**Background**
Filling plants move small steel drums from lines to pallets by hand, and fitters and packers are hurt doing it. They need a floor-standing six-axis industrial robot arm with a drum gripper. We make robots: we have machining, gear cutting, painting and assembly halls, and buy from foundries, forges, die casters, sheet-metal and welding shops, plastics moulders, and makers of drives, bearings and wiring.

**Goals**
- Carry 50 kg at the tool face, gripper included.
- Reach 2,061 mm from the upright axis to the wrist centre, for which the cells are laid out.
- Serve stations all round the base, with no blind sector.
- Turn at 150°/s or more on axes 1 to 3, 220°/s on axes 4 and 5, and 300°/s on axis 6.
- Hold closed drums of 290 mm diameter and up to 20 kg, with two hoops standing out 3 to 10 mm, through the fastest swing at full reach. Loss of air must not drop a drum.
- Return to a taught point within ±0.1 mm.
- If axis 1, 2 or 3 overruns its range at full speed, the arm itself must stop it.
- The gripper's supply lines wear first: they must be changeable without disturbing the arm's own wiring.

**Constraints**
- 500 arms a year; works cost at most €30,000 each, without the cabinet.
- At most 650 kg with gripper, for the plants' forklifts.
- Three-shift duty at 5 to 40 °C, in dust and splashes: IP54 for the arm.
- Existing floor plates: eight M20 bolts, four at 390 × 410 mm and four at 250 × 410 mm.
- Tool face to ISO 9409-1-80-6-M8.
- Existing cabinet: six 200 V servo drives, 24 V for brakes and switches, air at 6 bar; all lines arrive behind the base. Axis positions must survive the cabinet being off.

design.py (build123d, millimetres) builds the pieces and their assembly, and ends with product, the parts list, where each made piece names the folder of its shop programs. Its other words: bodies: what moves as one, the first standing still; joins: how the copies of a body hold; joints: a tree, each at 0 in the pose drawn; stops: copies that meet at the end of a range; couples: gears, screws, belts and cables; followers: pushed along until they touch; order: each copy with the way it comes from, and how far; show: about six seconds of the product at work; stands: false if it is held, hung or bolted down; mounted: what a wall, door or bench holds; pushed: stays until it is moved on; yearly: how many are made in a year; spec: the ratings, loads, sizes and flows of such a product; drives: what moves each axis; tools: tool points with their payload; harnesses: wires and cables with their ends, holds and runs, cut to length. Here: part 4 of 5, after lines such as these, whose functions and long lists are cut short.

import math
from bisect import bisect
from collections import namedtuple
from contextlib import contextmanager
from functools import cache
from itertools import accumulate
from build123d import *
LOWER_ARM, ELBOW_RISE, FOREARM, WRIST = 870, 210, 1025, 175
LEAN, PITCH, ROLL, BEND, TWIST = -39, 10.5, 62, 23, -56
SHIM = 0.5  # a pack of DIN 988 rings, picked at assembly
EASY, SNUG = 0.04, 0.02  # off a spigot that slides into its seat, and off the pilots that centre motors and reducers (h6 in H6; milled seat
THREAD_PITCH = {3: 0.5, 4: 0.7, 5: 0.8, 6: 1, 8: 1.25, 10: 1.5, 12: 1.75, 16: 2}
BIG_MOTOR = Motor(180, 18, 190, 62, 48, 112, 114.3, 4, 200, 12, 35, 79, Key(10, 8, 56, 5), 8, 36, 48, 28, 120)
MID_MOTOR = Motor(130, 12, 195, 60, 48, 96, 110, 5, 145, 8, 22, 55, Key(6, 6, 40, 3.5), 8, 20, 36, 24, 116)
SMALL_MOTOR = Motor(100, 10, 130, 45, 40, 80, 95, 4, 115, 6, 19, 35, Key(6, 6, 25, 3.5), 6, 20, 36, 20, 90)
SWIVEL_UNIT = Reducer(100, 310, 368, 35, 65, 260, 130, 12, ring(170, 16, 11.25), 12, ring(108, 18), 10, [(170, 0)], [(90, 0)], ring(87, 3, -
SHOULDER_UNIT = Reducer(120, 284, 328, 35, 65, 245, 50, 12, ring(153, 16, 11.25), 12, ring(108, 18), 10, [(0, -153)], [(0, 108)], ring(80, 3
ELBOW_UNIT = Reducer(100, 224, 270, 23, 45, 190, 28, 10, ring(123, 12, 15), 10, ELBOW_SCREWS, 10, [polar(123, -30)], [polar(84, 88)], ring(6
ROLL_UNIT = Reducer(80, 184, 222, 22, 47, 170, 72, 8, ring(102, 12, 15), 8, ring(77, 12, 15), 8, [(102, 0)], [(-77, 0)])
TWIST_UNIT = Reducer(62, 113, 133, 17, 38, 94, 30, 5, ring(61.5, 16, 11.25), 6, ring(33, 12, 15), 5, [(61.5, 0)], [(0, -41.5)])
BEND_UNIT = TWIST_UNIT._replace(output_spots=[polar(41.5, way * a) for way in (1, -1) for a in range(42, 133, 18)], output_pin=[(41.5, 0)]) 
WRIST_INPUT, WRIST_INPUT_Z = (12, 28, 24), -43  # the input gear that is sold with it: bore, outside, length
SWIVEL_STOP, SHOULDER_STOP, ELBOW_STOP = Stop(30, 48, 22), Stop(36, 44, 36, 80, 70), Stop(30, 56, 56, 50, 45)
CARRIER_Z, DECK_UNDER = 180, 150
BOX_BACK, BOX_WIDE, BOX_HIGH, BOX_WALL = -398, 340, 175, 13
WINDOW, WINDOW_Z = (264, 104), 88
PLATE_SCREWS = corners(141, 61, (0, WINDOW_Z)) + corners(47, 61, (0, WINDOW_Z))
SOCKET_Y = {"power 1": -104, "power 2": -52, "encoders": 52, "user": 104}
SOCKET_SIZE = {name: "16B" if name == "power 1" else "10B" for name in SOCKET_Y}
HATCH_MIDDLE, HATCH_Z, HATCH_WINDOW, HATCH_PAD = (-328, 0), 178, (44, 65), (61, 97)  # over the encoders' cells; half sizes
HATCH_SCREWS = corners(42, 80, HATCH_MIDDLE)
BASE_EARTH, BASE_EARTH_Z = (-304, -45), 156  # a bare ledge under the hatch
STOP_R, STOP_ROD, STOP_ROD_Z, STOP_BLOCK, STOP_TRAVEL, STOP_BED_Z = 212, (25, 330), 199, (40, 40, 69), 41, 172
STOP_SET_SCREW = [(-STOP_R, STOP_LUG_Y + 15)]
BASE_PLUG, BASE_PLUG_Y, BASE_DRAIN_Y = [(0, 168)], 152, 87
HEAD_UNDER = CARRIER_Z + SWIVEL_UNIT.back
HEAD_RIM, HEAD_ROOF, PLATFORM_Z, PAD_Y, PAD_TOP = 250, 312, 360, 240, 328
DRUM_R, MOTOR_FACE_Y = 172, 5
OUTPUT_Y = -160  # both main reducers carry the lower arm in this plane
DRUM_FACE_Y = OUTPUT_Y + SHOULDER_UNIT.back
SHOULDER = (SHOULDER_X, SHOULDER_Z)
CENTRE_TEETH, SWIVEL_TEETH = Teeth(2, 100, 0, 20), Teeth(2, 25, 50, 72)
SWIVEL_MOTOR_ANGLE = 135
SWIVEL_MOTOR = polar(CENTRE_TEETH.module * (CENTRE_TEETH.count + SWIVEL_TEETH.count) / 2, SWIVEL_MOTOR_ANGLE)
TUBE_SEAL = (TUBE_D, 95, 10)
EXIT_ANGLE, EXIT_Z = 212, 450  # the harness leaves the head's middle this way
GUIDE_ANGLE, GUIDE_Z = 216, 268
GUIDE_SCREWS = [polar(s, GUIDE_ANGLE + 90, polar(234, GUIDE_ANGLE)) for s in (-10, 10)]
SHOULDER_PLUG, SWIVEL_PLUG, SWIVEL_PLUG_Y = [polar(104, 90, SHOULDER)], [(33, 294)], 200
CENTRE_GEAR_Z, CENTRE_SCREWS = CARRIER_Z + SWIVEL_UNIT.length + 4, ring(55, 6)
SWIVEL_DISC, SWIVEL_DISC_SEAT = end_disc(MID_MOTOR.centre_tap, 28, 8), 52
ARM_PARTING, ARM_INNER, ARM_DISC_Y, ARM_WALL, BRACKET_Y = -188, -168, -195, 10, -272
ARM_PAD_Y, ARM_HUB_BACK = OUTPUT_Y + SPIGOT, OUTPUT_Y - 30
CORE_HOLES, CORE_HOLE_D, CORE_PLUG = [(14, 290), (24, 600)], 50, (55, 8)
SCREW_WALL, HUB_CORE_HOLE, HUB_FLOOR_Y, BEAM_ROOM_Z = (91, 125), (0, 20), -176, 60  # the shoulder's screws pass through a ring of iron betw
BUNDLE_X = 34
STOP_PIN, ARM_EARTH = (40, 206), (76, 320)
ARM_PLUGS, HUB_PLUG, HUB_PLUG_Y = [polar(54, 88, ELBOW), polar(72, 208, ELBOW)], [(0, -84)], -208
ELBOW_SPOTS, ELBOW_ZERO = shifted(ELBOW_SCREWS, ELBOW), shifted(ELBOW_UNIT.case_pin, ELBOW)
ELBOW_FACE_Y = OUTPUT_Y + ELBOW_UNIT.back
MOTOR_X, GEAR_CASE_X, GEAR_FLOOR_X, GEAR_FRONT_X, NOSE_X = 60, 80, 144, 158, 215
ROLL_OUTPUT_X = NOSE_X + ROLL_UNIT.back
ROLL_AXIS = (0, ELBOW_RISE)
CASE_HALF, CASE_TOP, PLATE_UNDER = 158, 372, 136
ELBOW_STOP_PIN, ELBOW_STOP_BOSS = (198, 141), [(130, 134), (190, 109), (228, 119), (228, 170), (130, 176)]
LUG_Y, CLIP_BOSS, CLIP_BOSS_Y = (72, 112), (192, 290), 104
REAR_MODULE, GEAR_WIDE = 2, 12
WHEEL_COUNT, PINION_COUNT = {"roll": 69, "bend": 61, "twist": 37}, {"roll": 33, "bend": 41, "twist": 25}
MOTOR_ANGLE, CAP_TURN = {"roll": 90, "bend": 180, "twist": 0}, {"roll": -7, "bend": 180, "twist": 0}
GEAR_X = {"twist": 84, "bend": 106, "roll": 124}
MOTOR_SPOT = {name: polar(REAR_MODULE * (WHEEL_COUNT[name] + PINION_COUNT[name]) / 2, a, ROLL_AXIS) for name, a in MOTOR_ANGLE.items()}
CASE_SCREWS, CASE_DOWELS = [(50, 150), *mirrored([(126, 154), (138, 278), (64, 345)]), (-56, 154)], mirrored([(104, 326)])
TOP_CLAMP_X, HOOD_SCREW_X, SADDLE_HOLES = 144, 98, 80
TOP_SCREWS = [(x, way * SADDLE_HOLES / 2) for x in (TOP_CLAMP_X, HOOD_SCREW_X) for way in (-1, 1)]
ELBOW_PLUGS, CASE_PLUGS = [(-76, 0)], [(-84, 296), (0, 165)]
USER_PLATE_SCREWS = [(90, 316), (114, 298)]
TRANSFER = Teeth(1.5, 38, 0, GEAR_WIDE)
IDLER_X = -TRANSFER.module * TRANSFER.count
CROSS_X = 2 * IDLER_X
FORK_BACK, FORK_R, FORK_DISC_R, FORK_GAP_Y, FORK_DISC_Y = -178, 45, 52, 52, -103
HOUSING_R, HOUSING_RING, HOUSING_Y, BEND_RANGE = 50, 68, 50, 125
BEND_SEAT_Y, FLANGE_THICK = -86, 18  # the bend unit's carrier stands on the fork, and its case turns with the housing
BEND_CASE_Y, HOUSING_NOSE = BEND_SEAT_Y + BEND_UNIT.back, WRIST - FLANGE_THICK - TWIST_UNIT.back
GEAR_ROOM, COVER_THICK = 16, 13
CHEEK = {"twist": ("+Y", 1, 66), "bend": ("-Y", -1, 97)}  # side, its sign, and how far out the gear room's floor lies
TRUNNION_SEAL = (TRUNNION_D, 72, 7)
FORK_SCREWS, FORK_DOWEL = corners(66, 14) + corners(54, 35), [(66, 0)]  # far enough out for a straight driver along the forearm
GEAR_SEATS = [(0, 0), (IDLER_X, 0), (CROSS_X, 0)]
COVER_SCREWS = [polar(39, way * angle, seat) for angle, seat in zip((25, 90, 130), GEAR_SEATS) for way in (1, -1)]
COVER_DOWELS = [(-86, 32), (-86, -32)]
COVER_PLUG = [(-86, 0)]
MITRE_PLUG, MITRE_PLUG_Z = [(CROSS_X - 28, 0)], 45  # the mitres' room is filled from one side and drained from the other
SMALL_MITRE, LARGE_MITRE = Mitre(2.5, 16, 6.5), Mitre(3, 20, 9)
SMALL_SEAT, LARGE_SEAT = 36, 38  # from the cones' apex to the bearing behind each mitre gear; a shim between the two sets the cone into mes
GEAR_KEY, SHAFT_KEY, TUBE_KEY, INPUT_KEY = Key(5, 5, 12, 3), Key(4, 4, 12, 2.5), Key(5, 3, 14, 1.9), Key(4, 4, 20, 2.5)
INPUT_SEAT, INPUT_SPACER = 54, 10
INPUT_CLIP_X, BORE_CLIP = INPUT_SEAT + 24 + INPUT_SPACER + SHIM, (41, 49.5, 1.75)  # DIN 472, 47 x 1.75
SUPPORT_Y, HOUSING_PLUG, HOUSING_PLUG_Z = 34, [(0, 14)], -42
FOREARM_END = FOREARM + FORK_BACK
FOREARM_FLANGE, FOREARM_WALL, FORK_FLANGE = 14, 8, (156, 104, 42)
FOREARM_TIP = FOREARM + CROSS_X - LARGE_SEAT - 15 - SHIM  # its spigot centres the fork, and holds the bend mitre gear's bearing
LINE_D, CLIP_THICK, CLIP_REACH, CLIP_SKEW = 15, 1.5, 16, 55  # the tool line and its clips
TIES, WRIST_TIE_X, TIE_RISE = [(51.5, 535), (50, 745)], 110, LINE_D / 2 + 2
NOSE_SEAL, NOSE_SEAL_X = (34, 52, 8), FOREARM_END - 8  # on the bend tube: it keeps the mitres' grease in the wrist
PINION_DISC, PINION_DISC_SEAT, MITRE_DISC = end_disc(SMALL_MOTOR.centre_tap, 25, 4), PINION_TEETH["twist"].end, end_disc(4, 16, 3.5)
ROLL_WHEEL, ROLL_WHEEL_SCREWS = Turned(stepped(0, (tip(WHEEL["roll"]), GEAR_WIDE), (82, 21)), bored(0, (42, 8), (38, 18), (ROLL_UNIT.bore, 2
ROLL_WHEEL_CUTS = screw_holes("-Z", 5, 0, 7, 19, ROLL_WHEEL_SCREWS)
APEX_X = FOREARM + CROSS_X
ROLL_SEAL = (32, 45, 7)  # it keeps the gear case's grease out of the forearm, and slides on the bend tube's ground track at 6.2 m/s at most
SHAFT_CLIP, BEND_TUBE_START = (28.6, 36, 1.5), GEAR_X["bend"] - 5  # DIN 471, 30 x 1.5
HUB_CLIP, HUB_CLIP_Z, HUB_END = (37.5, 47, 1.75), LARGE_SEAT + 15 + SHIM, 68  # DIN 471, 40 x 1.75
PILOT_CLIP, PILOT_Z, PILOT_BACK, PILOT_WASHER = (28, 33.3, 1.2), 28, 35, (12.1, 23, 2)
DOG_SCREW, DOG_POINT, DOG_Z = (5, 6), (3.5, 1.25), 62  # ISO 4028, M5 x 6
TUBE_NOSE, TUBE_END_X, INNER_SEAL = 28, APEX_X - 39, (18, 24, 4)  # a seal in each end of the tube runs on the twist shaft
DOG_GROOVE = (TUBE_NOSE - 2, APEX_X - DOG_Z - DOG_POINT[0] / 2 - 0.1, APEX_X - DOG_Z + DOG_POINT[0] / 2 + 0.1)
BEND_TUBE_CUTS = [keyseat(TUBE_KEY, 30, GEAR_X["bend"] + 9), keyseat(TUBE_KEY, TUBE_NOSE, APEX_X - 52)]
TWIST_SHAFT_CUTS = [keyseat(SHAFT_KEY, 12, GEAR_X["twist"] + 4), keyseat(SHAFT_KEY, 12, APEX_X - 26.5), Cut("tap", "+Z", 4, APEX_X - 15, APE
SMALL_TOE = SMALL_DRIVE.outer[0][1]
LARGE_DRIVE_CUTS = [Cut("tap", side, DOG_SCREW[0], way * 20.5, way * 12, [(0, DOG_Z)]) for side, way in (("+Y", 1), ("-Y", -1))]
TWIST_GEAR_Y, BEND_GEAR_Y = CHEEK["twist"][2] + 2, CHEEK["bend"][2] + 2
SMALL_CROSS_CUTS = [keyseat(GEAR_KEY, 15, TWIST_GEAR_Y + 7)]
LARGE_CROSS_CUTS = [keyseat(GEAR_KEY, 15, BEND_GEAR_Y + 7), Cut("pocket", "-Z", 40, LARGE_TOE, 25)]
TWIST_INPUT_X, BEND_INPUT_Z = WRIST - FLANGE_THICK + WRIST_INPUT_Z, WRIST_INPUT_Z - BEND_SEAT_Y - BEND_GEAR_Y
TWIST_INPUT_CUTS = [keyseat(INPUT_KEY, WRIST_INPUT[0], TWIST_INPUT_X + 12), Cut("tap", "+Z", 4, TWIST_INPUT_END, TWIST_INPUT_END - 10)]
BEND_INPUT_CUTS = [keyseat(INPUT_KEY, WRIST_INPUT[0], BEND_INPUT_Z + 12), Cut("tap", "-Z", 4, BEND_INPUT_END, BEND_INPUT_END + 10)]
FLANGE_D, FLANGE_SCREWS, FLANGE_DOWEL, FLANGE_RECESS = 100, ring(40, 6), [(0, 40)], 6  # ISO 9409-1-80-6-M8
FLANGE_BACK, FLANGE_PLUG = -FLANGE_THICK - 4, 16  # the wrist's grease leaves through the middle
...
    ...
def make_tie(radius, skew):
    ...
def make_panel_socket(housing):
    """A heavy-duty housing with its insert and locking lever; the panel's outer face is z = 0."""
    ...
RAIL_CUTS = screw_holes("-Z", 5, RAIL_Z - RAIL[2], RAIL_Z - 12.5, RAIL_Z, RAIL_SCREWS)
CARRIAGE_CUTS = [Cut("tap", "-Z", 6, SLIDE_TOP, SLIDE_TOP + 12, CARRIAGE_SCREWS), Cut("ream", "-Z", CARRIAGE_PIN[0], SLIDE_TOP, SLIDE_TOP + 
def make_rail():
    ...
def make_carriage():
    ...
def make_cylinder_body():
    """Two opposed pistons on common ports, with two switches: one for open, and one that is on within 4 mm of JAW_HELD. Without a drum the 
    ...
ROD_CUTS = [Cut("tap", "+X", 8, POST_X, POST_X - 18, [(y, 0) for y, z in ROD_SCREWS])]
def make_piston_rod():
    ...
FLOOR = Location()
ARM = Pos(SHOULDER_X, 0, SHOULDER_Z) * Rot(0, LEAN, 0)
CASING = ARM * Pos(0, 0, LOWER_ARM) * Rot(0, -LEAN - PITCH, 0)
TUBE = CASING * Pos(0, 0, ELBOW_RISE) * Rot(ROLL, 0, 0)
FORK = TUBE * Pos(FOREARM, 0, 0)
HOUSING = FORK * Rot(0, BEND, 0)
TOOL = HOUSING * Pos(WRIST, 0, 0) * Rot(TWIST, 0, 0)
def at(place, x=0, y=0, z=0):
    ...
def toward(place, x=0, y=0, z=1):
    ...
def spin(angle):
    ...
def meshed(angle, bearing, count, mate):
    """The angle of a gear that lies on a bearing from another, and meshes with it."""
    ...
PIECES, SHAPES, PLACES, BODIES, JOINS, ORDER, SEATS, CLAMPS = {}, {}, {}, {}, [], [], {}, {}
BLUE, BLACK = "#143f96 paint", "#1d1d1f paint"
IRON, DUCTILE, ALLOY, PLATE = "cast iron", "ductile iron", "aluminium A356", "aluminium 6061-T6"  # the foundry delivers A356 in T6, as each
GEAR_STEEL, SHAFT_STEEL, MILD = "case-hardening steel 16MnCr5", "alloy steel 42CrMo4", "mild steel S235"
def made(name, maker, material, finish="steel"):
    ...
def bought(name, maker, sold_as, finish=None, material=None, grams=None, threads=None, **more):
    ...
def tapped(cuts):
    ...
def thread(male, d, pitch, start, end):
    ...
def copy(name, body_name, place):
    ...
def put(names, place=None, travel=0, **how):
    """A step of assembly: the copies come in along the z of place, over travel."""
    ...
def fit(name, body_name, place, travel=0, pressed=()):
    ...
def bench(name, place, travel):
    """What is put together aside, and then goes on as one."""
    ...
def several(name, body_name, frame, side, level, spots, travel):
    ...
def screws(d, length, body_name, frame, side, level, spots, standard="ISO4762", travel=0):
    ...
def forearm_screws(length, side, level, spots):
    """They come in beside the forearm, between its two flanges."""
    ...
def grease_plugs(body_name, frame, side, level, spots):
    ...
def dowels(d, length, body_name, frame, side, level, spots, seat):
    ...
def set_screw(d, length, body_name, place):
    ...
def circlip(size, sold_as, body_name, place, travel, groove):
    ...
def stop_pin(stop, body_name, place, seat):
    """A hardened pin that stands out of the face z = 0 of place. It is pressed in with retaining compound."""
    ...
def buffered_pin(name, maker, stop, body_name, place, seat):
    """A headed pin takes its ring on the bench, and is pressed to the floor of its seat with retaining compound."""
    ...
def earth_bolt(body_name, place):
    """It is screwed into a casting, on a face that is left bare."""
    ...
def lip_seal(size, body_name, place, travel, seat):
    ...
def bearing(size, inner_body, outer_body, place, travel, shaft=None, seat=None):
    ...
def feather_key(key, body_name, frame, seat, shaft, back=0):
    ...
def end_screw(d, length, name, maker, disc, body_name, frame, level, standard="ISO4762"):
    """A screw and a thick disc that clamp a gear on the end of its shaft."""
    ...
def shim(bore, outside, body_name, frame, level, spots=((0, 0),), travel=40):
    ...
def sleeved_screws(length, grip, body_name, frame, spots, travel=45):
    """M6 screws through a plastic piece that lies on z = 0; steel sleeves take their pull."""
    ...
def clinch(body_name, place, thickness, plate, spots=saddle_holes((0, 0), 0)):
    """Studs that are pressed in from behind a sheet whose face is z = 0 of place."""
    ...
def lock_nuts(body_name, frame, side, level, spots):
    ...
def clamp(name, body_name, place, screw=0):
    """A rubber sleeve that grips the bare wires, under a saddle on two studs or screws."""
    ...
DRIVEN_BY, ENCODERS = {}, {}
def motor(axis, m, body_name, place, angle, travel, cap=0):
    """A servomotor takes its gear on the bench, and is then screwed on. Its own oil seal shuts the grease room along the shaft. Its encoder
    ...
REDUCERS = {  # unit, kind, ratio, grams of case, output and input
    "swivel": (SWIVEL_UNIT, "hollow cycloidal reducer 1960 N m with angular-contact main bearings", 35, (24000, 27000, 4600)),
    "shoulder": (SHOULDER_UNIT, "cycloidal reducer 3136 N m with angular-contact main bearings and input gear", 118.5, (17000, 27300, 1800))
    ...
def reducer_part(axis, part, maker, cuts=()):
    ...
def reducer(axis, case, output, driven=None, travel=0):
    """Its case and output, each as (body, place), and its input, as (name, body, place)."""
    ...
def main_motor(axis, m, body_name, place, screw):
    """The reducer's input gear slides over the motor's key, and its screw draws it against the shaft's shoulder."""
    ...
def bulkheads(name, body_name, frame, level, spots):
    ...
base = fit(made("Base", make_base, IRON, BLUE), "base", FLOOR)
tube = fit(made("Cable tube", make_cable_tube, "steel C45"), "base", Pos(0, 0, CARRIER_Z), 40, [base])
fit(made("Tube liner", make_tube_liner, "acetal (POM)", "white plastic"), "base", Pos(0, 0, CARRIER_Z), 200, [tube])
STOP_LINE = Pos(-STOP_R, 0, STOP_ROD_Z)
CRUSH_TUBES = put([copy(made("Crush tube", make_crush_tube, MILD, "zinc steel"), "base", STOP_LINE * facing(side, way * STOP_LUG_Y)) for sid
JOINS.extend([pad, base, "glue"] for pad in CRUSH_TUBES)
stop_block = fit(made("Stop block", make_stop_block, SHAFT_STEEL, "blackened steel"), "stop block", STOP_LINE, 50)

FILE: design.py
fit(bought("Stop rod", lambda: make_dowel(STOP_ROD[0] - SNUG, STOP_ROD[1]), f"quenched, tempered and ground shaft {STOP_ROD[0]} h6 x {STOP_ROD[1]}", "steel", SHAFT_STEEL),
    "base", STOP_LINE * facing("+Y", -STOP_ROD[1] / 2), STOP_ROD[1] + 10)
set_screw(6, 8, "base", facing("+Z", STOP_ROD_Z + STOP_ROD[0] / 2 + 8, *STOP_SET_SCREW))
grease_plugs("base", FLOOR, "+Y", BASE_PLUG_Y, BASE_PLUG)
BASE_BOLT = earth_bolt("base", facing("+Z", BASE_EARTH_Z, BASE_EARTH))
unit = facing("-Z", CARRIER_Z)
with bench("turning head", FLOOR, 220):
    head = fit(made("Turning head", make_turning_head, DUCTILE, BLUE), "head", FLOOR)
    lip_seal(TUBE_SEAL, "head", Pos(0, 0, HEAD_ROOF + 2), -100, head)
    with bench("swivel reducer", unit, 90):
        reducer("swivel", ("head", unit), ("base", unit), (reducer_part("swivel", "input", make_swivel_input, SWIVEL_INPUT_CUTS), "swivel input", unit))
        fit(made("Centre gear", make_centre_gear, GEAR_STEEL), "swivel input", Pos(0, 0, CENTRE_GEAR_Z), 30)
        screws(6, 30, "swivel input", FLOOR, "+Z", CENTRE_GEAR_Z + CENTRE_TEETH.end, CENTRE_SCREWS, "ISO10642")
    screws(12, 50, "head", unit, "+Z", -SWIVEL_UNIT.front, SWIVEL_UNIT.case_spots)
    SWIVEL_PIN = stop_pin(SWIVEL_STOP, "head", facing("-Z", HEAD_UNDER, (STOP_R, 0)), head)
screws(12, 50, "base", FLOOR, "-Z", DECK_UNDER + 3, SWIVEL_UNIT.output_spots)
pinion_angle = meshed(0, SWIVEL_MOTOR_ANGLE, CENTRE_TEETH.count, SWIVEL_TEETH.count)
with motor("swivel", MID_MOTOR, "head", facing("-Z", PLATFORM_Z, SWIVEL_MOTOR) * spin(180), 180 - pinion_angle, 100) as shaft:
    fit(made("Swivel pinion", make_swivel_pinion, GEAR_STEEL), "swivel rotor", shaft * Pos(0, 0, MID_MOTOR.pilot_high), 70)
    end_screw(8, 25, "Swivel end disc", make_swivel_end_disc, SWIVEL_DISC, "swivel rotor", shaft, MID_MOTOR.pilot_high + SWIVEL_DISC_SEAT)
grease_plugs("head", FLOOR, "+Y", SWIVEL_PLUG_Y, SWIVEL_PLUG)

# Axis 2
unit = facing("-Y", OUTPUT_Y, SHOULDER)
with bench("shoulder reducer", unit, 130):
    reducer("shoulder", ("head", unit), ("lower arm", ARM * facing("-Y", OUTPUT_Y)))
screws(12, 50, "head", unit, "+Z", -SHOULDER_UNIT.front, SHOULDER_UNIT.case_spots)
with bench("lower arm", unit, 90):
    arm = fit(made("Lower arm", make_lower_arm, DUCTILE, BLUE), "lower arm", ARM)
    name = bought("Core plug", make_core_plug, f"cup plug DIN 443 {CORE_PLUG[0]}", "zinc steel", "steel DC01")
    for level, spots in ((ARM_INNER, CORE_HOLES), (HUB_FLOOR_Y, [HUB_CORE_HOLE])):
        JOINS.extend([plug, arm, "press"] for plug in several(name, "lower arm", ARM, "+Y", level - CORE_PLUG[1] - 1, spots, 20))
    buffered_pin("Shoulder stop pin", make_shoulder_stop_pin, SHOULDER_STOP, "lower arm", ARM * facing("+Y", ARM_PAD_Y, STOP_PIN), arm)
    ARM_BOLT = earth_bolt("lower arm", ARM * facing("-Y", BRACKET_Y, ARM_EARTH))
screws(12, 50, "lower arm", ARM, "-Y", OUTPUT_Y - 27, SHOULDER_UNIT.output_spots)
main_motor("shoulder", BIG_MOTOR, "head", facing("-Y", MOTOR_FACE_Y, SHOULDER) * spin(180), 90)
grease_plugs("head", FLOOR, "+Y", MOTOR_FACE_Y, SHOULDER_PLUG)
grease_plugs("lower arm", ARM, "-Y", HUB_PLUG_Y, HUB_PLUG)

# Axis 3
unit = CASING * facing("-Y", OUTPUT_Y)
with bench("elbow", unit, -40):
    casing = fit(made("Elbow casing", make_elbow_casing, ALLOY, BLUE), "casing", CASING)
    buffered_pin("Elbow stop pin", make_elbow_stop_pin, ELBOW_STOP, "casing", CASING * facing("-Y", -CASE_HALF, ELBOW_STOP_PIN), casing)
    with bench("elbow reducer", unit, 120):
        reducer("elbow", ("casing", unit), ("lower arm", ARM * facing("-Y", OUTPUT_Y, (0, LOWER_ARM))))
    screws(10, 40, "casing", unit, "+Z", -ELBOW_UNIT.front, ELBOW_UNIT.case_spots)
screws(10, 40, "lower arm", ARM, "-Y", OUTPUT_Y - 24, ELBOW_SPOTS)
main_motor("elbow", MID_MOTOR, "casing", CASING * facing("-Y", MOTOR_FACE_Y) * spin(180), 100)
grease_plugs("casing", CASING, "+Y", MOTOR_FACE_Y, ELBOW_PLUGS)
grease_plugs("lower arm", ARM, "-Y", ARM_DISC_Y + 1, ARM_PLUGS)

# Axis 4
ROLL_LINE = CASING * facing("+X", 0, ROLL_AXIS)
SHAFT_ANGLE = {"roll": 0, "bend": ROLL + 180 / LARGE_MITRE.count, "twist": ROLL - 540 / SMALL_MITRE.count}
unit, wheel = ROLL_LINE * Pos(0, 0, ROLL_OUTPUT_X), ROLL_LINE * spin(SHAFT_ANGLE["roll"])
with bench("roll reducer", unit, 120):
    reducer("roll", ("casing", unit), ("forearm", unit * spin(ROLL)), (reducer_part("roll", "input", make_roll_input, ROLL_INPUT_CUTS), "roll input", unit * spin(SHAFT_ANGLE["roll"])))
    lip_seal(ROLL_SEAL, "roll input", unit * Pos(0, 0, ROLL_INPUT_END + 1), -20, "Roll reducer input-1")
    fit(made("Roll wheel", make_roll_wheel, GEAR_STEEL), "roll input", wheel * Pos(0, 0, GEAR_X["roll"]), -30)
    screws(5, 20, "roll input", wheel, "-Z", GEAR_X["roll"] + ROLL_WHEEL_CUTS[0].floor, ROLL_WHEEL_SCREWS)
screws(8, 45, "casing", unit, "+Z", -ROLL_UNIT.front, ROLL_UNIT.case_spots)
put([copy(made("Forearm", make_forearm, ALLOY, BLUE), "forearm", TUBE)], unit, 40)
forearm_screws(30, "+X", ROLL_OUTPUT_X + FOREARM_FLANGE, ROLL_UNIT.output_spots)

# The two long shafts, one inside the other. They are located at the wrist; their rear bearings slide as the forearm warms.
outer, inner = ROLL_LINE * spin(SHAFT_ANGLE["bend"]), ROLL_LINE * spin(SHAFT_ANGLE["twist"])
lip_seal(NOSE_SEAL, "forearm", ROLL_LINE * facing("-Z", NOSE_SEAL_X), -40, "Forearm-1")
shim(55, 68, "forearm", ROLL_LINE, FOREARM_TIP)
with bench("long shafts", outer, 820):
    tube = fit(made("Bend tube", make_bend_tube, SHAFT_STEEL), "bend tube", outer)
    for side, level in (("+Z", BEND_TUBE_START), ("-Z", TUBE_END_X)):
        lip_seal(INNER_SEAL, "bend tube", outer * facing(side, level), -20, tube)
    feather_key(TUBE_KEY, "bend tube", outer, BEND_TUBE_CUTS[1], tube)
    apex = outer * facing("-Z", APEX_X)
    with bench("bend mitre", apex, -40):
        mitre = fit(made("Bend mitre gear", make_bend_mitre_gear, GEAR_STEEL), "bend tube", apex, pressed=[tube])
        shim(40, 50, "bend tube", apex, LARGE_SEAT - SHIM)
        bearing("6008", "bend tube", "forearm", apex * Pos(0, 0, LARGE_SEAT), 40, mitre)
        shim(40, 50, "bend tube", apex, HUB_CLIP_Z - SHIM)
        circlip(HUB_CLIP, "DIN 471 40x1.75", "bend tube", apex * Pos(0, 0, HUB_CLIP_Z), 30, mitre)
    name = bought("Dog-point screw M5x6", make_dog_screw, "set screw with dog point, ISO 4028 M5 x 6", "blackened steel", SHAFT_STEEL, threads=thread(True, DOG_SCREW[0], THREAD_PITCH[DOG_SCREW[0]], 0, DOG_POINT[1] - DOG_SCREW[1]))
    for cut in LARGE_DRIVE_CUTS:
        several(name, "bend tube", apex, cut.side, math.copysign(DOG_GROOVE[0] / 2 + DOG_SCREW[1], cut.top), cut.spots, 20)
    with bench("twist shaft", inner, 840):
        rod = fit(made("Twist shaft", make_twist_shaft, SHAFT_STEEL), "twist shaft", inner)
        fit(bought("Ground washer", lambda: make_ring(*PILOT_WASHER), "hardened and ground spacer washer 12x23x2", "steel", "steel C45"), "twist shaft", apex * Pos(0, 0, PILOT_BACK), -30)
        feather_key(SHAFT_KEY, "twist shaft", inner, TWIST_SHAFT_CUTS[1], rod)
    pilot = bearing("6804", "twist shaft", "bend tube", apex * Pos(0, 0, PILOT_Z), -30, seat=mitre)
    circlip(PILOT_CLIP, "without lugs, JV 32x1.2", "bend tube", apex * Pos(0, 0, PILOT_Z - PILOT_CLIP[2]), -30, mitre)
    fit(made("Twist mitre gear", make_twist_mitre_gear, GEAR_STEEL), "twist shaft", inner * facing("-Z", APEX_X), -40, [rod, pilot[0]])
    end_screw(4, 12, "Mitre end disc", make_mitre_end_disc, MITRE_DISC, "twist shaft", inner, APEX_X - SMALL_TOE)
    feather_key(SHAFT_KEY, "twist shaft", inner, TWIST_SHAFT_CUTS[0], rod)
bearing("6806", "bend tube", "roll input", outer * Pos(0, 0, GEAR_X["roll"]), -70, tube)
feather_key(TUBE_KEY, "bend tube", outer, BEND_TUBE_CUTS[0], tube, -70)
fit(made("Bend wheel", make_bend_wheel, GEAR_STEEL), "bend tube", outer * Pos(0, 0, GEAR_X["bend"]), -70, [tube])
circlip(SHAFT_CLIP, "DIN 471 30x1.5", "bend tube", outer * Pos(0, 0, GEAR_X["bend"] - SHAFT_CLIP[2]), -50, tube)
fit(made("Twist wheel", make_twist_wheel, GEAR_STEEL), "twist shaft", inner * Pos(0, 0, GEAR_X["twist"]), -50, [rod])
bearing("6001", "twist shaft", "casing", inner * Pos(0, 0, GEAR_CASE_X - 8), -30, rod)
dowels(6, 16, "casing", CASING, "-X", GEAR_CASE_X + 9, CASE_DOWELS, casing)
put([copy(made("Motor plate", make_motor_plate, ALLOY, BLUE), "casing", CASING)], ROLL_LINE, -30)
screws(8, 30, "casing", CASING, "-X", MOTOR_X + 9, CASE_SCREWS)
grease_plugs("casing", CASING, "-X", MOTOR_X, CASE_PLUGS)
for axis, maker in (("twist", make_twist_pinion), ("bend", make_bend_pinion), ("roll", make_roll_pinion)):
    place, body_name = CASING * facing("+X", MOTOR_X, MOTOR_SPOT[axis]) * spin(-90), axis + " rotor"
    angle = 90 + meshed(SHAFT_ANGLE[axis], MOTOR_ANGLE[axis], WHEEL_COUNT[axis], PINION_COUNT[axis])
    with motor(axis, SMALL_MOTOR, "casing", place, angle, 100, CAP_TURN[axis]) as shaft:
        fit(made(f"{axis.title()} pinion", maker, GEAR_STEEL), body_name, shaft * Pos(0, 0, SMALL_MOTOR.pilot_high), 50)
        end_screw(6, 20, "Pinion end disc", make_pinion_end_disc, PINION_DISC, body_name, shaft, SMALL_MOTOR.pilot_high + PINION_DISC_SEAT, "ISO7380")


# Axes 5 and 6: the wrist is built on the bench
def cross_shaft(name, maker, body_name, place, size, seat, gear_y, cuts):
    with bench(body_name, place, 110):
        spindle = fit(made(name, maker, GEAR_STEEL), body_name, place)
        shim(BEARINGS[size][0], BEARINGS[size][0] + 10, body_name, place, seat - SHIM, travel=90)
        bearing(size, body_name, "forearm", place * Pos(0, 0, seat), 90, spindle)
        feather_key(GEAR_KEY, body_name, place, cuts[0], spindle)
        fit(made("Transfer gear", make_transfer_gear, GEAR_STEEL), body_name, place * Pos(0, 0, gear_y), 40, [spindle])
        bearing("6902", body_name, "forearm", place * Pos(0, 0, gear_y + GEAR_WIDE + 2), 20, spindle)


def idler(name, maker, body_name, place, inner):
    spindle = fit(made(name, maker, GEAR_STEEL), body_name, place)
    bearing(inner, body_name, "forearm", place * Pos(0, 0, -2 - BEARINGS[inner][2]), -60, spindle)
    bearing("6902", body_name, "forearm", place * Pos(0, 0, GEAR_WIDE + 2), 20, spindle)
    return spindle


def wrist_input(axis, spindle, place, seat, start, way):
    """A reducer's input gear, from start on along z. The shaft ends toward way."""
    feather_key(INPUT_KEY, axis + " input", place, seat, spindle)
    fit(reducer_part(axis, "input", lambda: make_wrist_input(REDUCERS[axis][0])), axis + " input", place * Pos(0, 0, start - WRIST_INPUT_Z), way * 40, [spindle])
    outward = facing("+Z", start + WRIST_INPUT[2]) if way > 0 else facing("-Z", start)
    end_screw(4, 12, "Mitre end disc", make_mitre_end_disc, MITRE_DISC, axis + " input", place * outward, 0)


FORWARD = FORK * ALONG_X

with bench("wrist", FORWARD, 70):
    fork = fit(made("Wrist fork", make_wrist_fork, ALLOY, BLUE), "forearm", FORK)
    with bench("bend housing", FORWARD, 150):
        housing = fit(made("Bend housing", make_bend_housing, ALLOY, BLUE), "bend housing", HOUSING)
        unit = facing("-Y", BEND_SEAT_Y)
        with bench("bend reducer", FORK * unit, 40):
            reducer("bend", ("bend housing", HOUSING * unit), ("forearm", FORK * unit))
        screws(5, 30, "bend housing", HOUSING * unit, "+Z", -BEND_UNIT.front, BEND_UNIT.case_spots)
        bearing("6811", "forearm", "bend housing", HOUSING * facing("+Y", SUPPORT_Y), 30, seat=housing)
        lip_seal(TRUNNION_SEAL, "bend housing", HOUSING * facing("+Y", HOUSING_Y - TRUNNION_SEAL[2]), 20, housing)
        grease_plugs("bend housing", HOUSING, "-Z", HOUSING_PLUG_Z, HOUSING_PLUG)
        place = HOUSING * ALONG_X * spin(BEND + 180 / SMALL_MITRE.count)
        with bench("twist input", place, 120):
            spindle = fit(made("Twist input shaft", make_twist_input_shaft, GEAR_STEEL), "twist input", place)
            shim(25, 35, "twist input", place, INPUT_SEAT - SHIM, travel=90)
            bearing("6005", "twist input", "bend housing", place * Pos(0, 0, INPUT_SEAT), 90, spindle)
            fit(made("Bearing spacer", make_bearing_spacer, "steel C45"), "twist input", place * Pos(0, 0, INPUT_SEAT + 12), 80)
            bearing("6005", "twist input", "bend housing", place * Pos(0, 0, INPUT_SEAT + 12 + INPUT_SPACER), 70, spindle)
            wrist_input("twist", spindle, place, TWIST_INPUT_CUTS[0], TWIST_INPUT_X, 1)
        shim(37, 47, "bend housing", HOUSING * ALONG_X, INPUT_CLIP_X - SHIM, travel=70)
        circlip(BORE_CLIP, "DIN 472 47x1.75", "bend housing", HOUSING * facing("+X", INPUT_CLIP_X), 70, housing)
        unit, flange = HOUSING * facing("+X", WRIST - FLANGE_THICK), TOOL * ALONG_X
        with bench("twist reducer", unit, 70):
            reducer("twist", ("bend housing", unit), ("flange", unit * spin(TWIST)))
        screws(5, 30, "bend housing", unit, "+Z", -TWIST_UNIT.front, TWIST_UNIT.case_spots)
        tool_flange = fit(made("Tool flange", make_tool_flange, SHAFT_STEEL, "blackened steel"), "flange", flange, 20)
        screws(6, 20, "flange", flange, "+Z", TOOL_FLANGE_CUTS[0].floor, TWIST_UNIT.output_spots)
        set_screw(FLANGE_PLUG, FLANGE_THICK - FLANGE_RECESS, "flange", flange * Pos(0, 0, -FLANGE_RECESS))
    for axis, name, maker in (("twist", "Trunnion", make_trunnion), ("bend", "Pilot bush", make_pilot_bush)):
        side, way, floor = CHEEK[axis]
        fit(made(name, maker, "steel C45"), "forearm", FORK * facing(side, way * floor), 60, [fork])
    dowels(BEND_UNIT.pin, 16, "forearm", FORK, "-Y", BEND_SEAT_Y + BEND_UNIT.pin, BEND_UNIT.output_pin, fork)
    screws(6, 20, "forearm", FORK, "-Y", BEND_SEAT_Y - 11, BEND_UNIT.output_spots, travel=60)
    for body_name, x in (("twist centre", 0), ("twist cross", CROSS_X)):
        cross_shaft("Twist cross shaft", make_twist_cross_shaft, body_name, FORK * facing("+Y", 0, (x, 0)), "6005", SMALL_SEAT, TWIST_GEAR_Y, SMALL_CROSS_CUTS)
    cross_shaft("Bend cross shaft", make_bend_cross_shaft, "bend cross", FORK * facing("-Y", 0, (CROSS_X, 0)), "6008", LARGE_SEAT, BEND_GEAR_Y, LARGE_CROSS_CUTS)
    place = FORK * facing("-Y", -BEND_GEAR_Y)
    with bench("bend input", place, 110):
        wrist_input("bend", idler("Bend input gear", make_bend_input_gear, "bend input", place, "6002"), place, BEND_INPUT_CUTS[0], BEND_INPUT_Z, -1)
    for axis, (side, way, floor) in CHEEK.items():
        place = FORK * facing(side, way * (floor + 2), (IDLER_X, 0)) * spin(180 / TRANSFER.count)
        with bench(axis + " idler", place, 70):
            idler("Idler gear", make_idler_gear, axis + " idler", place, "6902")
        place = FORK * facing(side, way * (floor + GEAR_ROOM))
        dowels(4, 10, "forearm", place, "+Z", -7, COVER_DOWELS, fork)
        shim(20, 28, "forearm", place, 7, GEAR_SEATS)
        fit(made("Wrist cover", make_wrist_cover, ALLOY, BLUE), "forearm", place, 20)
        screws(4, 12, "forearm", place, "+Z", 4, COVER_SCREWS)
        grease_plugs("forearm", place, "+Z", 9, COVER_PLUG)
    for side, way in (("+Z", 1), ("-Z", -1)):
        grease_plugs("forearm", FORK, side, way * MITRE_PLUG_Z, MITRE_PLUG)
    dowels(8, 20, "forearm", FORK, "-X", FORK_BACK + 9, FORK_DOWEL, fork)
forearm_screws(35, "-X", FOREARM_END - FOREARM_FLANGE, FORK_SCREWS)


# What carries the harness
def bracket(name, maker, piece, body_name, place, hold, seat, standard="ISO4762"):
    """It takes its studs on the bench, and is screwed on."""
    with bench(name.lower(), place * ALONG_X if piece is EXIT_BRACKET else place, 40):
        clinch(body_name, seat, piece.thickness, fit(made(name, maker, MILD, BLACK), body_name, place))
    screws(6, 16, body_name, place, "+Z", piece.thickness, [hole[:2] for hole in piece.legs[0].holes], standard, 300 if piece is EXIT_BRACKET else 0)
    SEATS[hold] = body_name, seat


# The boot shuts the swivel's cable way: its neck is bonded into the head, and its cuff is clipped on the first sleeve, in which the wires lie in sealant
EXIT = Pos(0, 0, PLATFORM_Z) * spin(EXIT_ANGLE)
cowl, = put([copy(made("Harness cowl", make_harness_cowl, "PVC", "#55524c plastic"), "head", EXIT)], path=[[0, 0, 6.5], toward(EXIT, 300, 0, 0)])
clip = fit(bought("Hose clip", lambda: make_ring(CUFF_D, CUFF_D + 1.4, CUFF_CLIP), f"hose clip DIN 3017, 50 to 70, {CUFF_CLIP} wide", "steel", "stainless steel 304"),
           "head", EXIT * facing("+X", CUFF_END - CUFF_CLIP - 3, CUFF_SPOT), 14)
bracket("Exit bracket", make_exit_bracket, EXIT_BRACKET, "head", EXIT, "exit", EXIT * Pos(EXIT_CLAMP_R, 0, EXIT_Z - PLATFORM_Z - SLEEVE_D / 2))
JOINS += [[cowl, head, "glue"], [clip, cowl, "clamp"]]
fit(made("Loop guide", make_loop_guide, MILD, BLACK), "head", Pos(0, 0, GUIDE_Z) * spin(GUIDE_ANGLE), 20)
screws(6, 16, "head", FLOOR, "+Z", GUIDE_Z + HEAVY, GUIDE_SCREWS)
place = Pos(0, 0, PAD_TOP) * spin(-90)
bracket("Head bracket", make_head_bracket, HEAD_BRACKET, "head", place, "head", place * leg_places(HEAD_BRACKET)[1] * Pos(*HEAD_SADDLE, HEAVY) * spin(90 - HEAD_CLAMP_ANGLE))
place = ARM * facing("-Y", BRACKET_Y)
for name, maker, piece, z in (("Lower", make_lower_clamp_plate, LOWER_PLATE, LOWER_CLAMP_Z), ("Upper", make_upper_clamp_plate, UPPER_PLATE, UPPER_CLAMP_Z)):
    bracket(name + " clamp plate", maker, piece, "lower arm", place, name.lower(), place * Pos(BUNDLE_X, z, SHEET) * spin(90), "ISO7380")
place = CASING * facing("-Y", -CASE_HALF, OUTRIGGER_AT) * spin(OUTRIGGER_TURN)
bracket("Elbow outrigger", make_elbow_outrigger, OUTRIGGER, "casing", place, "elbow", place * leg_places(OUTRIGGER)[2] * Pos(*OUTRIGGER_CLAMP) * spin(OUTRIGGER_CLAMP_ANGLE) * Rot(180, 0, 0), "ISO10642")
put([copy(made("Junction hood", make_junction_hood, ALLOY, BLUE), "casing", CASING)], CASING, 20)
screws(6, 16, "casing", CASING, "+Z", CASE_TOP + 4, TOP_SCREWS[2:])
fit(made("Harness guard", make_harness_guard, MILD, BLACK), "casing", CASING * Pos(0, 0, CASE_TOP) * spin(-90), 20)
SEATS["top"] = "casing", CASING * Pos(TOP_CLAMP_X, 0, CASE_TOP + HEAVY)
fit(made("User plate", make_user_plate, MILD, BLACK), "casing", CASING * facing("+X", MOTOR_X - SHEET), -20)
screws(6, 16, "casing", CASING, "-X", MOTOR_X - SHEET, USER_PLATE_SCREWS)
ARM_UNIONS = bulkheads("Air union", "casing", CASING, MOTOR_X, USER_PORTS)
ARM_SOCKET, = bulkheads("User socket", "casing", CASING, MOTOR_X, [USER_SOCKET])

# The connector plate, with the tray and the encoders' battery
TRAY_PLACE = Pos(BOX_BACK + 2 * SHEET, 0, TRAY_Z) * spin(180)
BOARD_PLACE = TRAY_PLACE * Pos(-BOARD_MIDDLE, 0, SHEET + STANDOFF) * spin(180)
INSERTS = [("Main power socket", "two 2-pole crimp modules of 70 A for the shoulder and two 4-pole ones of 40 A, 690 V", 70), ("Wrist power socket", "three crimp modules, 16 A 400 V", 16),
           *[("Signal socket", "three 12-pole crimp modules, 10 A 250 V", 10)] * 2]
with bench("connector plate", ALONG_X, -300):
    fit(made("Connector plate", make_connector_plate, MILD, BLUE), "base", facing("+X", BOX_BACK - SHEET))
    BASE_UNIONS = bulkheads("Air union", "base", FLOOR, BOX_BACK, AIR_PORTS)
    SOCKETS = {use: fit(bought(name, lambda use=use: make_panel_socket(SOCKET_SIZE[use]), f"heavy-duty panel housing {SOCKET_SIZE[use]} with {insert}", "grey paint", "aluminium A380", {"10B": 230, "16B": 300}[SOCKET_SIZE[use]]),
                        "base", facing("-X", BOX_BACK - SHEET, (y, WINDOW_Z)), 30)
               for (use, y), (name, insert, amps) in zip(SOCKET_Y.items(), INSERTS)}
    screws(4, 8, "base", FLOOR, "-X", BOX_BACK - SHEET - 4, SOCKET_SCREWS)
    seat = TRAY_PLACE * Pos(-TRAY_CLAMP, 0, SHEET) * spin(180)
    with bench("harness tray", ALONG_X, 30):
        tray = fit(made("Harness tray", make_harness_tray, MILD, "zinc steel"), "base", TRAY_PLACE)
        clinch("base", seat, SHEET, tray)
        clinch("base", facing("-X", BOX_BACK), SHEET, tray, [(y, -z) for y, z in TRAY_SCREWS])
        name = bought("Earth stud", lambda: make_earth_stud(-SHEET, (6.08, 0)), "press-in earthing stud M6 with knurled shank, lock washer and nut", "zinc steel", MILD, 9)
        EARTH_STUDS = several(name, "base", TRAY_PLACE, "+Z", SHEET, EARTH_SPOTS, 15)
        JOINS.extend([stud, tray, "press"] for stud in EARTH_STUDS)
    lock_nuts("base", FLOOR, "-X", BOX_BACK - SHEET, TRAY_SCREWS)
    name = bought("Standoff", make_standoff, "hexagon standoff M3x8, male and female", "brass", "brass C360", 2, thread(True, 3, 0.5, 0, -SHEET) + thread(False, 3, 0.5, STANDOFF, 1.5))
    several(name, "base", BOARD_PLACE, "+Z", -STANDOFF, BOARD_SCREWS, 15)
    fit(made("Battery board", make_battery_board, "FR4", "green plastic"), "base", BOARD_PLACE, 20)
    screws(3, 6, "base", BOARD_PLACE, "+Z", BOARD_THICK, BOARD_SCREWS)
    clamp("base", "base", seat)
screws(6, 12, "base", FLOOR, "-X", BOX_BACK - SHEET, PLATE_SCREWS)
# The harness comes tested, and is threaded from above, so that no motor plug passes the swivel. Its base ends are crimp modules of 34 x 15 x 40: they go one by one down
# through boot and liner, out of the base's window, and clip into their sockets. With the tray's saddle closed, the plate is pushed in and the slack is drawn up
for name, (body_name, seat) in SEATS.items():
    clamp(name, body_name, seat, 20 * (name == "top"))
fit(made("Battery hatch", make_battery_hatch, MILD, BLUE), "base", Pos(0, 0, HATCH_Z), 20)
screws(6, 16, "base", FLOOR, "+Z", HATCH_Z + SHEET, HATCH_SCREWS)

# The gripper
OUTWARD, SILVER = TOOL * ALONG_X, "aluminium"
dowels(8, 16, "flange", TOOL, "+X", -9, FLANGE_DOWEL, tool_flange)
put([copy(made("Gripper adapter", make_gripper_adapter, PLATE, SILVER), "flange", TOOL)], OUTWARD, 20)
screws(8, 16, "flange", TOOL, "+X", 7, FLANGE_SCREWS)
JAWS = (("left jaw", 1, Location()), ("right jaw", -1, Rot(180, 0, 0)))
GUIDE_SET = f"roller rail guide size 20, {RAIL[1]} long, with a long flanged carriage reamed for dowels"
CYLINDER_SET = f"opposed-piston air cylinder, bore {PISTON_D}, stroke {JAW_OPEN + JAW_SHUT} each side, 6 bar, synchronised, with pilot check valves and two position switches"
with bench("gripper beam", OUTWARD, 20):
    fit(made("Gripper beam", make_gripper_beam, PLATE, SILVER), "flange", TOOL)
    for jaw, way, flip in JAWS:
        place = TOOL * Pos(0, way * RAIL_Y, 0)
        fit(bought("Guide rail", make_rail, GUIDE_SET, "steel", "bearing steel 100Cr6", 440), "flange", place, -20)
        screws(5, 20, "flange", place, "-Z", RAIL_CUTS[0].floor, RAIL_SCREWS)
        put([copy(bought("Guide carriage", make_carriage, GUIDE_SET, "blackened steel", "bearing steel 100Cr6", 630, tapped(CARRIAGE_CUTS)), jaw, TOOL * Pos(0, way * CARRIAGE_Y, 0))], TOOL * ALONG_Y, way * 140)
    barrel = copy(bought("Jaw cylinder", make_cylinder_body, CYLINDER_SET, SILVER, PLATE, 1800), "flange", TOOL)
    rods = [copy(bought("Piston rod", make_piston_rod, CYLINDER_SET, "chrome", "steel C45", 420, tapped(ROD_CUTS)), jaw, TOOL * Pos(0, 0, ROD_Z) * flip) for jaw, way, flip in JAWS]
    put([barrel, *rods], TOOL, 20)
    screws(6, 55, "flange", TOOL, "+Z", BEAM_TOP + 44, CYLINDER_SCREWS)  # drawn tight when both jaws are on, so that the rods lie in line
screws(10, 100, "flange", TOOL, "+X", BEAM_FRONT, BEAM_SCREWS)
for jaw, way, flip in JAWS:
    across, finger = (lambda spots: [(way * y, z) for y, z in spots]), TOOL * Pos(0, way * JAW_Y, FINGER_Z)
    dowels(*CARRIAGE_PIN, jaw, TOOL, "-Z", SLIDE_TOP + CARRIAGE_PIN_SEAT, [(x, way * (CARRIAGE_Y + y)) for x, y in CARRIAGE_PINS[::2]], BODIES[jaw][0])
    put([copy(made("Jaw slide", make_jaw_slide, PLATE, "#2a2a2c paint"), jaw, TOOL * Pos(0, 0, SLIDE_TOP - SLIDE_THICK / 2) * flip)], TOOL, -20)
    screws(6, 30, jaw, TOOL * Pos(0, way * CARRIAGE_Y, 0), "-Z", SLIDE_TOP - SLIDE_THICK, CARRIAGE_SCREWS)
    with bench(jaw, OUTWARD, 20):
        fit(made("Jaw finger", make_jaw_finger, PLATE, SILVER), jaw, finger)
        fit(made("Finger rib", make_finger_rib, PLATE, SILVER), jaw, finger * Pos(0, 0, JAW_THICK / 2), 20)
        screws(8, 35, jaw, finger, "-Z", -JAW_THICK / 2, RIB_SCREWS)
        pad = finger * Pos(PAD_MIDDLE, 0, -(JAW_THICK + PAD_THICK) / 2) * spin(90 - 90 * way)
        fit(made("Jaw pad", make_jaw_pad, "acetal (POM)", "#2a35a8 plastic"), jaw, pad, -20)
        sleeved_screws(30, 18, jaw, pad * facing("-Z", PAD_THICK / 2), PAD_SCREWS)
        with bench(jaw + " post", OUTWARD, -20):
            post = fit(made("Jaw post", make_jaw_post, PLATE, SILVER), jaw, TOOL * Pos(POST_X + POST_THICK / 2, 0, 0) * spin(90 - 90 * way))
            dowels(*POST_PIN, jaw, TOOL, "-X", POST_X + POST_PIN_SEAT, across(POST_PINS), post)
        screws(8, 45, jaw, TOOL, "-X", POST_X, across(FINGER_SCREWS + RIB_END_SCREW))
    screws(10, 50, jaw, TOOL, "+X", FINGER_START, across(SLIDE_SCREWS))
    screws(8, 45, jaw, TOOL, "+X", FINGER_START, across(ROD_SCREWS))

# What holds the tool line
OVER_FOREARM, CLIPS = CASING * Pos(0, 0, ELBOW_RISE), {}
for name, body_name, place in (("casing", "casing", CASING * facing("+Y", CLIP_BOSS_Y, CLIP_BOSS) * spin(180)), ("gripper", "flange", TOOL * facing("-Y", -ADAPTER[0] / 2, ADAPTER_CLIP) * spin(CLIP_SKEW))):
    clip = fit(bought("P-clip", make_p_clip, "cable clip DIN 3016 for 15 mm, M6", "zinc steel", MILD), body_name, place, 60)
    screws(6, 12, body_name, place, "+Z", 2 * CLIP_THICK, [(0, 0)], travel=60)
    CLIPS[name] = {"by": clip, "at": at(place, 0, *CLIP_EYE), "along": toward(place, 1, 0, 0)}


def cable_tie(name, radius, skew, colour, body_name, link, place):
    tie = copy(bought(f"{name.title()} cable tie", lambda: make_tie(radius, skew), "double-loop cable tie 7.6 x 450", f"{colour} plastic", "PA6", flexible=True), body_name, place)
    put([tie], in_place="tied")
    JOINS.append([tie, link, "tie"])
    CLIPS[name] = {"by": tie, "at": at(place, z=radius + TIE_RISE), "along": toward(place * spin(skew), 1, 0, 0)}


for name, colour, (radius, x) in zip(("rear", "front"), ("white", "black"), TIES):
    cable_tie(name, radius, 0, colour, "forearm", "Forearm-1", OVER_FOREARM * Pos(x, 0, 0) * Rot(20, 0, 0))
cable_tie("wrist", HOUSING_RING, 76, "black", "bend housing", housing, HOUSING * Pos(WRIST_TIE_X, 0, 0) * Rot(-90, 0, 0))

# ---------------------------------------------------------------- Joints, gear trains and drives
# The controller ends every range; the end stops stand just beyond it
AXES = {  # on, moves, where, about, the angle as drawn, range, rated and peak N m, degrees a second
    "swivel": ("base", "head", Pos(0, 0, HEAD_UNDER - 15), (0, 0, 1), 0, (-180, 180), 1100, 3290, 180),
    "shoulder": ("head", "lower arm", ARM * Pos(0, DRUM_FACE_Y - 15, 0), (0, 1, 0), LEAN, (-90, 135), 3136, 7840, 178),
    "elbow": ("lower arm", "casing", CASING * Pos(0, ELBOW_FACE_Y - 11, 0), (0, -1, 0), LEAN + PITCH, (-80, 206), 1220, 3660, 178),
    "roll": ("casing", "forearm", TUBE * Pos(NOSE_X + 12, 0, 0), (1, 0, 0), ROLL, (-360, 360), 370, 1120, 250),
    "bend": ("forearm", "bend housing", FORK, (0, 1, 0), BEND, (-BEND_RANGE, BEND_RANGE), 216, 450, 250),
    "twist": ("bend housing", "flange", HOUSING * Pos(HOUSING_NOSE + 10, 0, 0), (1, 0, 0), TWIST, (-360, 360), 147, 281, 360),
}
JOINTS = [{"name": name, "type": "hinge", "on": on, "moves": moves, "at": at(place), "axis": toward(place, *way), "range": [end - drawn for end in ends]}
          for name, (on, moves, place, way, drawn, ends, *_) in AXES.items()]
JOINTS += [{"name": jaw, "type": "slide", "on": "flange", "moves": jaw, "at": at(TOOL, ROD_X, way * 70, ROD_Z), "axis": toward(TOOL, 0, way, 0), "range": [-JAW_SHUT, JAW_OPEN]} for jaw, way, flip in JAWS]
JOINTS.append({"name": "stop block", "type": "slide", "on": "base", "moves": "stop block", "at": at(STOP_LINE), "axis": [0, 1, 0], "range": [-STOP_TRAVEL, STOP_TRAVEL]})
COUPLES = []


def follows(name, on, place, drive, ratio, between, **how):
    """A shaft about the z of place that turns with another."""
    JOINTS.append({"name": name, "type": "hinge", "on": on, "moves": name, "at": at(place), "axis": toward(place)})
    COUPLES.append({"follows": name, "drive": drive, "ratio": ratio, "between": between, **how})


def geared(name, on, drive, ratio, gear_copy, mate, rise=0):
    piece, number = gear_copy.rsplit("-", 1)
    follows(name, on, PLACES[piece][int(number) - 1] * Pos(0, 0, rise), drive, ratio, [gear_copy, mate])


for axis, name, on, way, rise in (("swivel", "input", "head", 1, -50), ("shoulder", "rotor", "head", -1, 0), ("elbow", "rotor", "casing", -1, 0),
                                  ("roll", "input", "casing", 1, -50), ("bend", "input", "forearm", 1, 6), ("twist", "input", "bend housing", 1, -75)):
    parts = [f"{axis.title()} reducer {part}" for part in ("input", "case" if axis == "bend" else "output")]
    follows(f"{axis} {name}", on, PLACES[parts[0]][0] * Pos(0, 0, rise), axis, way * REDUCERS[axis][2], [part + "-1" for part in parts], unit=True)

REAR_RATIO = {name: count / PINION_COUNT[name] for name, count in WHEEL_COUNT.items()}
geared("swivel rotor", "head", "swivel input", -CENTRE_TEETH.count / SWIVEL_TEETH.count, "Swivel pinion-1", "Centre gear-1", -15)
geared("roll rotor", "casing", "roll input", -REAR_RATIO["roll"], "Roll pinion-1", "Roll wheel-1", -15)
geared("bend idler", "forearm", "bend input", -1, "Idler gear-2", "Bend input gear-1")
geared("bend cross", "forearm", "bend idler", -1, "Transfer gear-3", "Idler gear-2")
geared("bend tube", "forearm", "bend cross", -1, "Bend mitre gear-1", "Bend cross shaft-1", LARGE_SEAT + 7)
geared("bend rotor", "casing", "bend tube", REAR_RATIO["bend"], "Bend pinion-1", "Bend wheel-1", -15)
geared("twist centre", "forearm", "twist input", -1, "Twist cross shaft-1", "Twist input shaft-1", SMALL_SEAT + 6)
geared("twist idler", "forearm", "twist centre", -1, "Idler gear-1", "Transfer gear-1")
geared("twist cross", "forearm", "twist idler", -1, "Transfer gear-2", "Idler gear-1")
geared("twist shaft", "forearm", "twist cross", -1, "Twist mitre gear-1", "Twist cross shaft-2", 30)
geared("twist rotor", "casing", "twist shaft", REAR_RATIO["twist"], "Twist pinion-1", "Twist wheel-1", -15)
DRIVES = [{"joint": name, "by": DRIVEN_BY[name], "rated": rated, "peak": peak, "speed": speed, "brake": True, **({"with": "roll"} if name in ("bend", "twist") else {})}
          for name, (*_, rated, peak, speed) in AXES.items()]
DRIVES += [{"joint": jaw, "by": [barrel, rod], "rated": 570, "peak": 630, "speed": 100} for (jaw, *_), rod in zip(JAWS, rods)]

# ---------------------------------------------------------------- Wiring
# The controller stands in its own cabinet, with the six servo drives and the two-channel stop circuit, which cuts the drives and the brake supply. Its rails, at the base's sockets:
#   motor phases, 200 V from one drive each, which limits and fuses them: axes 1 to 3 on "power 1" (18, 43 and 18 A at rated torque), axes 4 to 6 on "power 2" (9 A each), each with its earth
#   brakes, 24 V, 1 A each from the brake relays, on "power 2"
#   encoders, 5 V, 0.15 A each with a serial pair, on "encoders"; 3.6 V from the battery board while the cabinet is off
#   gripper switches, 24 V, 0.1 A to two inputs, on "user"; air at 6 bar from a 5/2 valve through the two unions
LEADS = {  # socket in the base, first pin, wire, amperes, plug
    "swivel": ("power 1", 1, "4 mm2 PTFE flex", 18, "M23 6"), "shoulder": ("power 1", 5, "16 mm2 PTFE flex", 43, "M40 6"), "elbow": ("power 1", 9, "4 mm2 PTFE flex", 18, "M23 6"),
    "roll": ("power 2", 1, "1.5 mm2 PTFE flex", 9, "M17 6"), "bend": ("power 2", 5, "1.5 mm2 PTFE flex", 9, "M17 6"), "twist": ("power 2", 9, "1.5 mm2 PTFE flex", 9, "M17 6")}
FIRST_BRAKE_PIN, FRAME_PINS, EARTH_WIRES = 13, (13, 25), ("16 mm2", "4 mm2")
# The swivel's half turn falls on the 0.3 m of the trunk that stands upright: 600 degrees a metre. So all cores are single fine-stranded wires, and only the encoders' data pairs are screened
DATA_PAIR = {"kind": "2x0.14 FEP screened twisted pair robot cable", "d": 3.2}
HOSE = {"kind": "black PU hose 6x4", "d": 6}  # plain, without braid: that twist shears its wall by 3%
SWITCH_CORES = [[net, str(k + 1), str(k + 1), colour, 0.1] for k, (net, colour) in enumerate((("+24V", "brown"), ("jaws open", "white"), ("0V", "blue"), ("drum held", "black")))]
JACKET, CUFF_GAP = "grey sleeve 45", 2


def end(on, by, place, **more):
    return {"on": on, "by": by, "at": at(place), "out": toward(place), "row": toward(place, 1, 0, 0), **more}


def led(frame, *points):
    return [at(frame, *point) for point in points]


def breakout(frame, point, way, **more):
    return {"at": at(frame, *point), "along": toward(frame, *Vector(way).normalized()), **more}


ENDS = {name: end("Connector plate-1", "heavy-duty", facing("+X", BOX_BACK + 10, (y, WINDOW_Z)), drawn=SOCKETS[name], amps=amps, keyed="coding pins", fitted_in_place=True)
        for (name, y), (*_, amps) in zip(SOCKET_Y.items(), INSERTS)}
ENDS["battery"] = {"board": "Battery board-1", "ref": "J1"}
ENDS["arm user"] = end(ARM_SOCKET, "M12 4", CASING * facing("-X", MOTOR_X - SHEET - 14, USER_SOCKET))
WIRES, CABLES = [[net, f"user.{a}", f"arm user.{b}", f"AWG24 PTFE flex {colour}", amps] for net, a, b, colour, amps in SWITCH_CORES], []
for k, (axis, (socket, first, size, amps, plug)) in enumerate(LEADS.items()):
    cap, power, signal = ENCODERS[axis]
    ENDS[f"{axis} motor"] = end(cap, plug, power, keyed="length and label")
    ENDS[f"{axis} encoder"] = end(cap, "M17 8", signal, keyed="length and label")
    leads = (("U", "red", amps), ("V", "white", amps), ("W", "blue", amps), ("PE", "green-yellow", 0))
    WIRES += [[f"{axis} {net}", f"{socket}.{first + n}", f"{axis} motor.{n + 1}", f"{size} {colour}", current] for n, (net, colour, current) in enumerate(leads)]
    WIRES += [[f"{axis} {net}", f"power 2.{FIRST_BRAKE_PIN + 2 * k + n}", f"{axis} motor.{n + 5}", "AWG20 flex black", 1] for n, net in enumerate(("brake+", "brake-"))]
    WIRES += [[net, f"battery.{2 * k + n + 1}", f"{axis} encoder.{n + 5}", f"AWG24 flex {colour}", 0.001] for n, (net, colour) in enumerate((("BAT+", "orange"), ("BAT-", "grey")))]
    WIRES += [[f"{axis} {net}", f"encoders.{4 * k + n}", f"{axis} encoder.{n}", f"AWG22 PTFE flex {colour}", 0.15] for n, net, colour in ((1, "+5V", "red"), (2, "0V", "black"))]
    CABLES.append({**DATA_PAIR, "from": "encoders", "to": f"{axis} encoder", "cores": [[f"{axis} {net}", str(4 * k + n), str(n), colour, 0.02] for n, net, colour in ((3, "data+", "blue"), (4, "data-", "white"))]})
for k, (stud, (u, v)) in enumerate(zip(EARTH_STUDS, EARTH_SPOTS), 1):
    ENDS[f"earth {k}"] = {"on": stud, "by": "ring M6", "at": at(TRAY_PLACE, u, v, SHEET + 6), "out": [0, -v / abs(v), 0], "row": [0, 0, 1]}
    WIRES.append(["PE", f"power {k}.{FRAME_PINS[k - 1]}", f"earth {k}.1", f"{EARTH_WIRES[k - 1]} PTFE flex green-yellow"])
# Base and lower arm have earth wires of their own; head and casing are earthed by the bare flanges of their motors
for k, (name, bolt, place, out) in enumerate((("base earth", BASE_BOLT, PLACES["Earth bolt"][0], (0, 1, 0)), ("arm earth", ARM_BOLT, PLACES["Earth bolt"][1], (0, -1, 0)))):
    ENDS[name] = {"on": bolt, "by": "ring M6", "at": at(place, z=6), "out": toward(place, *out), "row": toward(place)}
    WIRES.append(["PE", f"power {k + 1}.{FRAME_PINS[k] + 1}", f"{name}.1", f"{EARTH_WIRES[k]} PTFE flex green-yellow"])
for k, name in enumerate(("open", "shut")):
    ENDS[f"air {name}"] = end(BASE_UNIONS[k], "fitting", facing("+X", BOX_BACK - SHEET + 18, AIR_PORTS[k]))
    ENDS[f"arm {name}"] = end(ARM_UNIONS[k], "fitting", CASING * facing("-X", MOTOR_X - SHEET - 14, USER_PORTS[k]))
    CABLES.append({**HOSE, "from": f"air {name}", "to": f"arm {name}"})

HOLDS = {
    **CLAMPS,
    # The jacket ends in a tied cuff at each side of a sleeve
    **{f"{name} {side}": breakout(seat, (way * ((EXIT_SLEEVE if name == "exit" else SLEEVE_LONG) / 2 + CUFF_GAP), 0, SLEEVE_D / 2), (1, 0, 0))
       for name, (_, seat) in SEATS.items() for side, way in (("front", 1), ("back", -1))[:1 if name in ("exit", "top") else 2]},
    "head branch": breakout(FLOOR, (-285, -10, 575), (0, 1, 0.4)),
    "shoulder branch": breakout(FLOOR, (-90, 275, 542), (1, 0.15, 0)),
    "user branch": breakout(CASING, (-20, 42, 392), (-1, 0.3, -0.1)),
    "rear branch": breakout(CASING, (-278, 20, 205), (-0.35, -0.1, -1)),
    "elbow branch": breakout(CASING, (-205, 255, 32), (1, 0.7, -0.6)),
}
TAILS = {"swivel": ("head", 180, 155), "shoulder": ("shoulder", 81, 117), "elbow": ("elbow", 103, 96), "roll": ("rear", 200, 220), "bend": ("rear", 295, 290), "twist": ("rear", 280, 270)}
RUNS = [
    *[{"via": [name, 278 if abs(y) > 60 else 254, "base"], "cover": "braid"} for name, y in SOCKET_Y.items()],
    ["earth 1", 178, "power 1"], ["earth 2", 180, "power 2"], ["base earth", 190, "power 1"], ["lower front", 120, "arm earth"], ["battery", 170, "base"], ["air open", 255, "base"], ["air shut", 255, "base"],
    # Through the swivel the wires run loose, so that they wind round each other and none takes the whole twist
    ["base", 738, [-62, 0, 60], [-12, 0, 44], [18, 0, 70], [6, 0, 130], [0, 0, 250], [0, 0, 355], *led(EXIT, (50, 0, 56), (110, 0, 86)), "exit"],
    *[[name.split()[0], round(math.dist(hold["at"], HOLDS[name.split()[0]]["at"])), name] for name, hold in HOLDS.items() if name.endswith(("front", "back"))],
    {"via": ["exit front", 215, [-270, -140, 480], [-285, -85, 535], "head branch", 410, [-280, 130, 580], [-200, 235, 555], "shoulder branch"], "cover": "sleeve"},
    *[{"via": via, "cover": JACKET} for via in (
        ["exit front", 395, [-292, -185, 415], [-270, -225, 362], [-205, -285, 350], "head back"],
        ["head front", 556, *led(ARM, (-150, -330, -25), (-81, -355, -40), (-13, -355, -14), (24, -330, 52)), "lower back"],
        ["lower front", UPPER_CLAMP_Z - LOWER_CLAMP_Z - SLEEVE_LONG - 2 * CUFF_GAP + 1, "upper back"],
        ["upper front", 775, *led(ARM, (-1, -326, 597), (-34, -360, 686), (-18, -378, 770), (31, -366, 822), (116, -334, 832)), "elbow back"],
        ["elbow front", 472, *led(CASING, (363, -248, 234), (360, -160, 280), (320, -60, 345), (240, -10, 398)), "top front"])],
    {"via": ["top", 174, *led(CASING, (50, 16, 402)), "user branch", 358, *led(CASING, (-110, 64, 366), (-212, 50, 302)), "rear branch",
             324, *led(CASING, (-278, 85, 136), (-248, 187, 84)), "elbow branch"], "cover": "sleeve"},
    *[["user branch", length, *led(CASING, (-85, 95, z)), f"arm {name}"] for name, length, z in (("open", 240, 400), ("shut", 255, 365))],
    {"via": ["user branch", 195, *led(CASING, (-85, 95, 385)), "arm user"], "cover": "sleeve"},
    *[{"via": [f"{branch} branch", length, f"{axis} {plug}"], "cover": "sleeve"} for axis, (branch, *lengths) in TAILS.items() for plug, length in zip(("motor", "encoder"), lengths)],
]

# The gripper's hoses and switch lead lie on the forearm, and can be changed alone.
TOOL_ENDS, TOOL_RUNS = {}, []
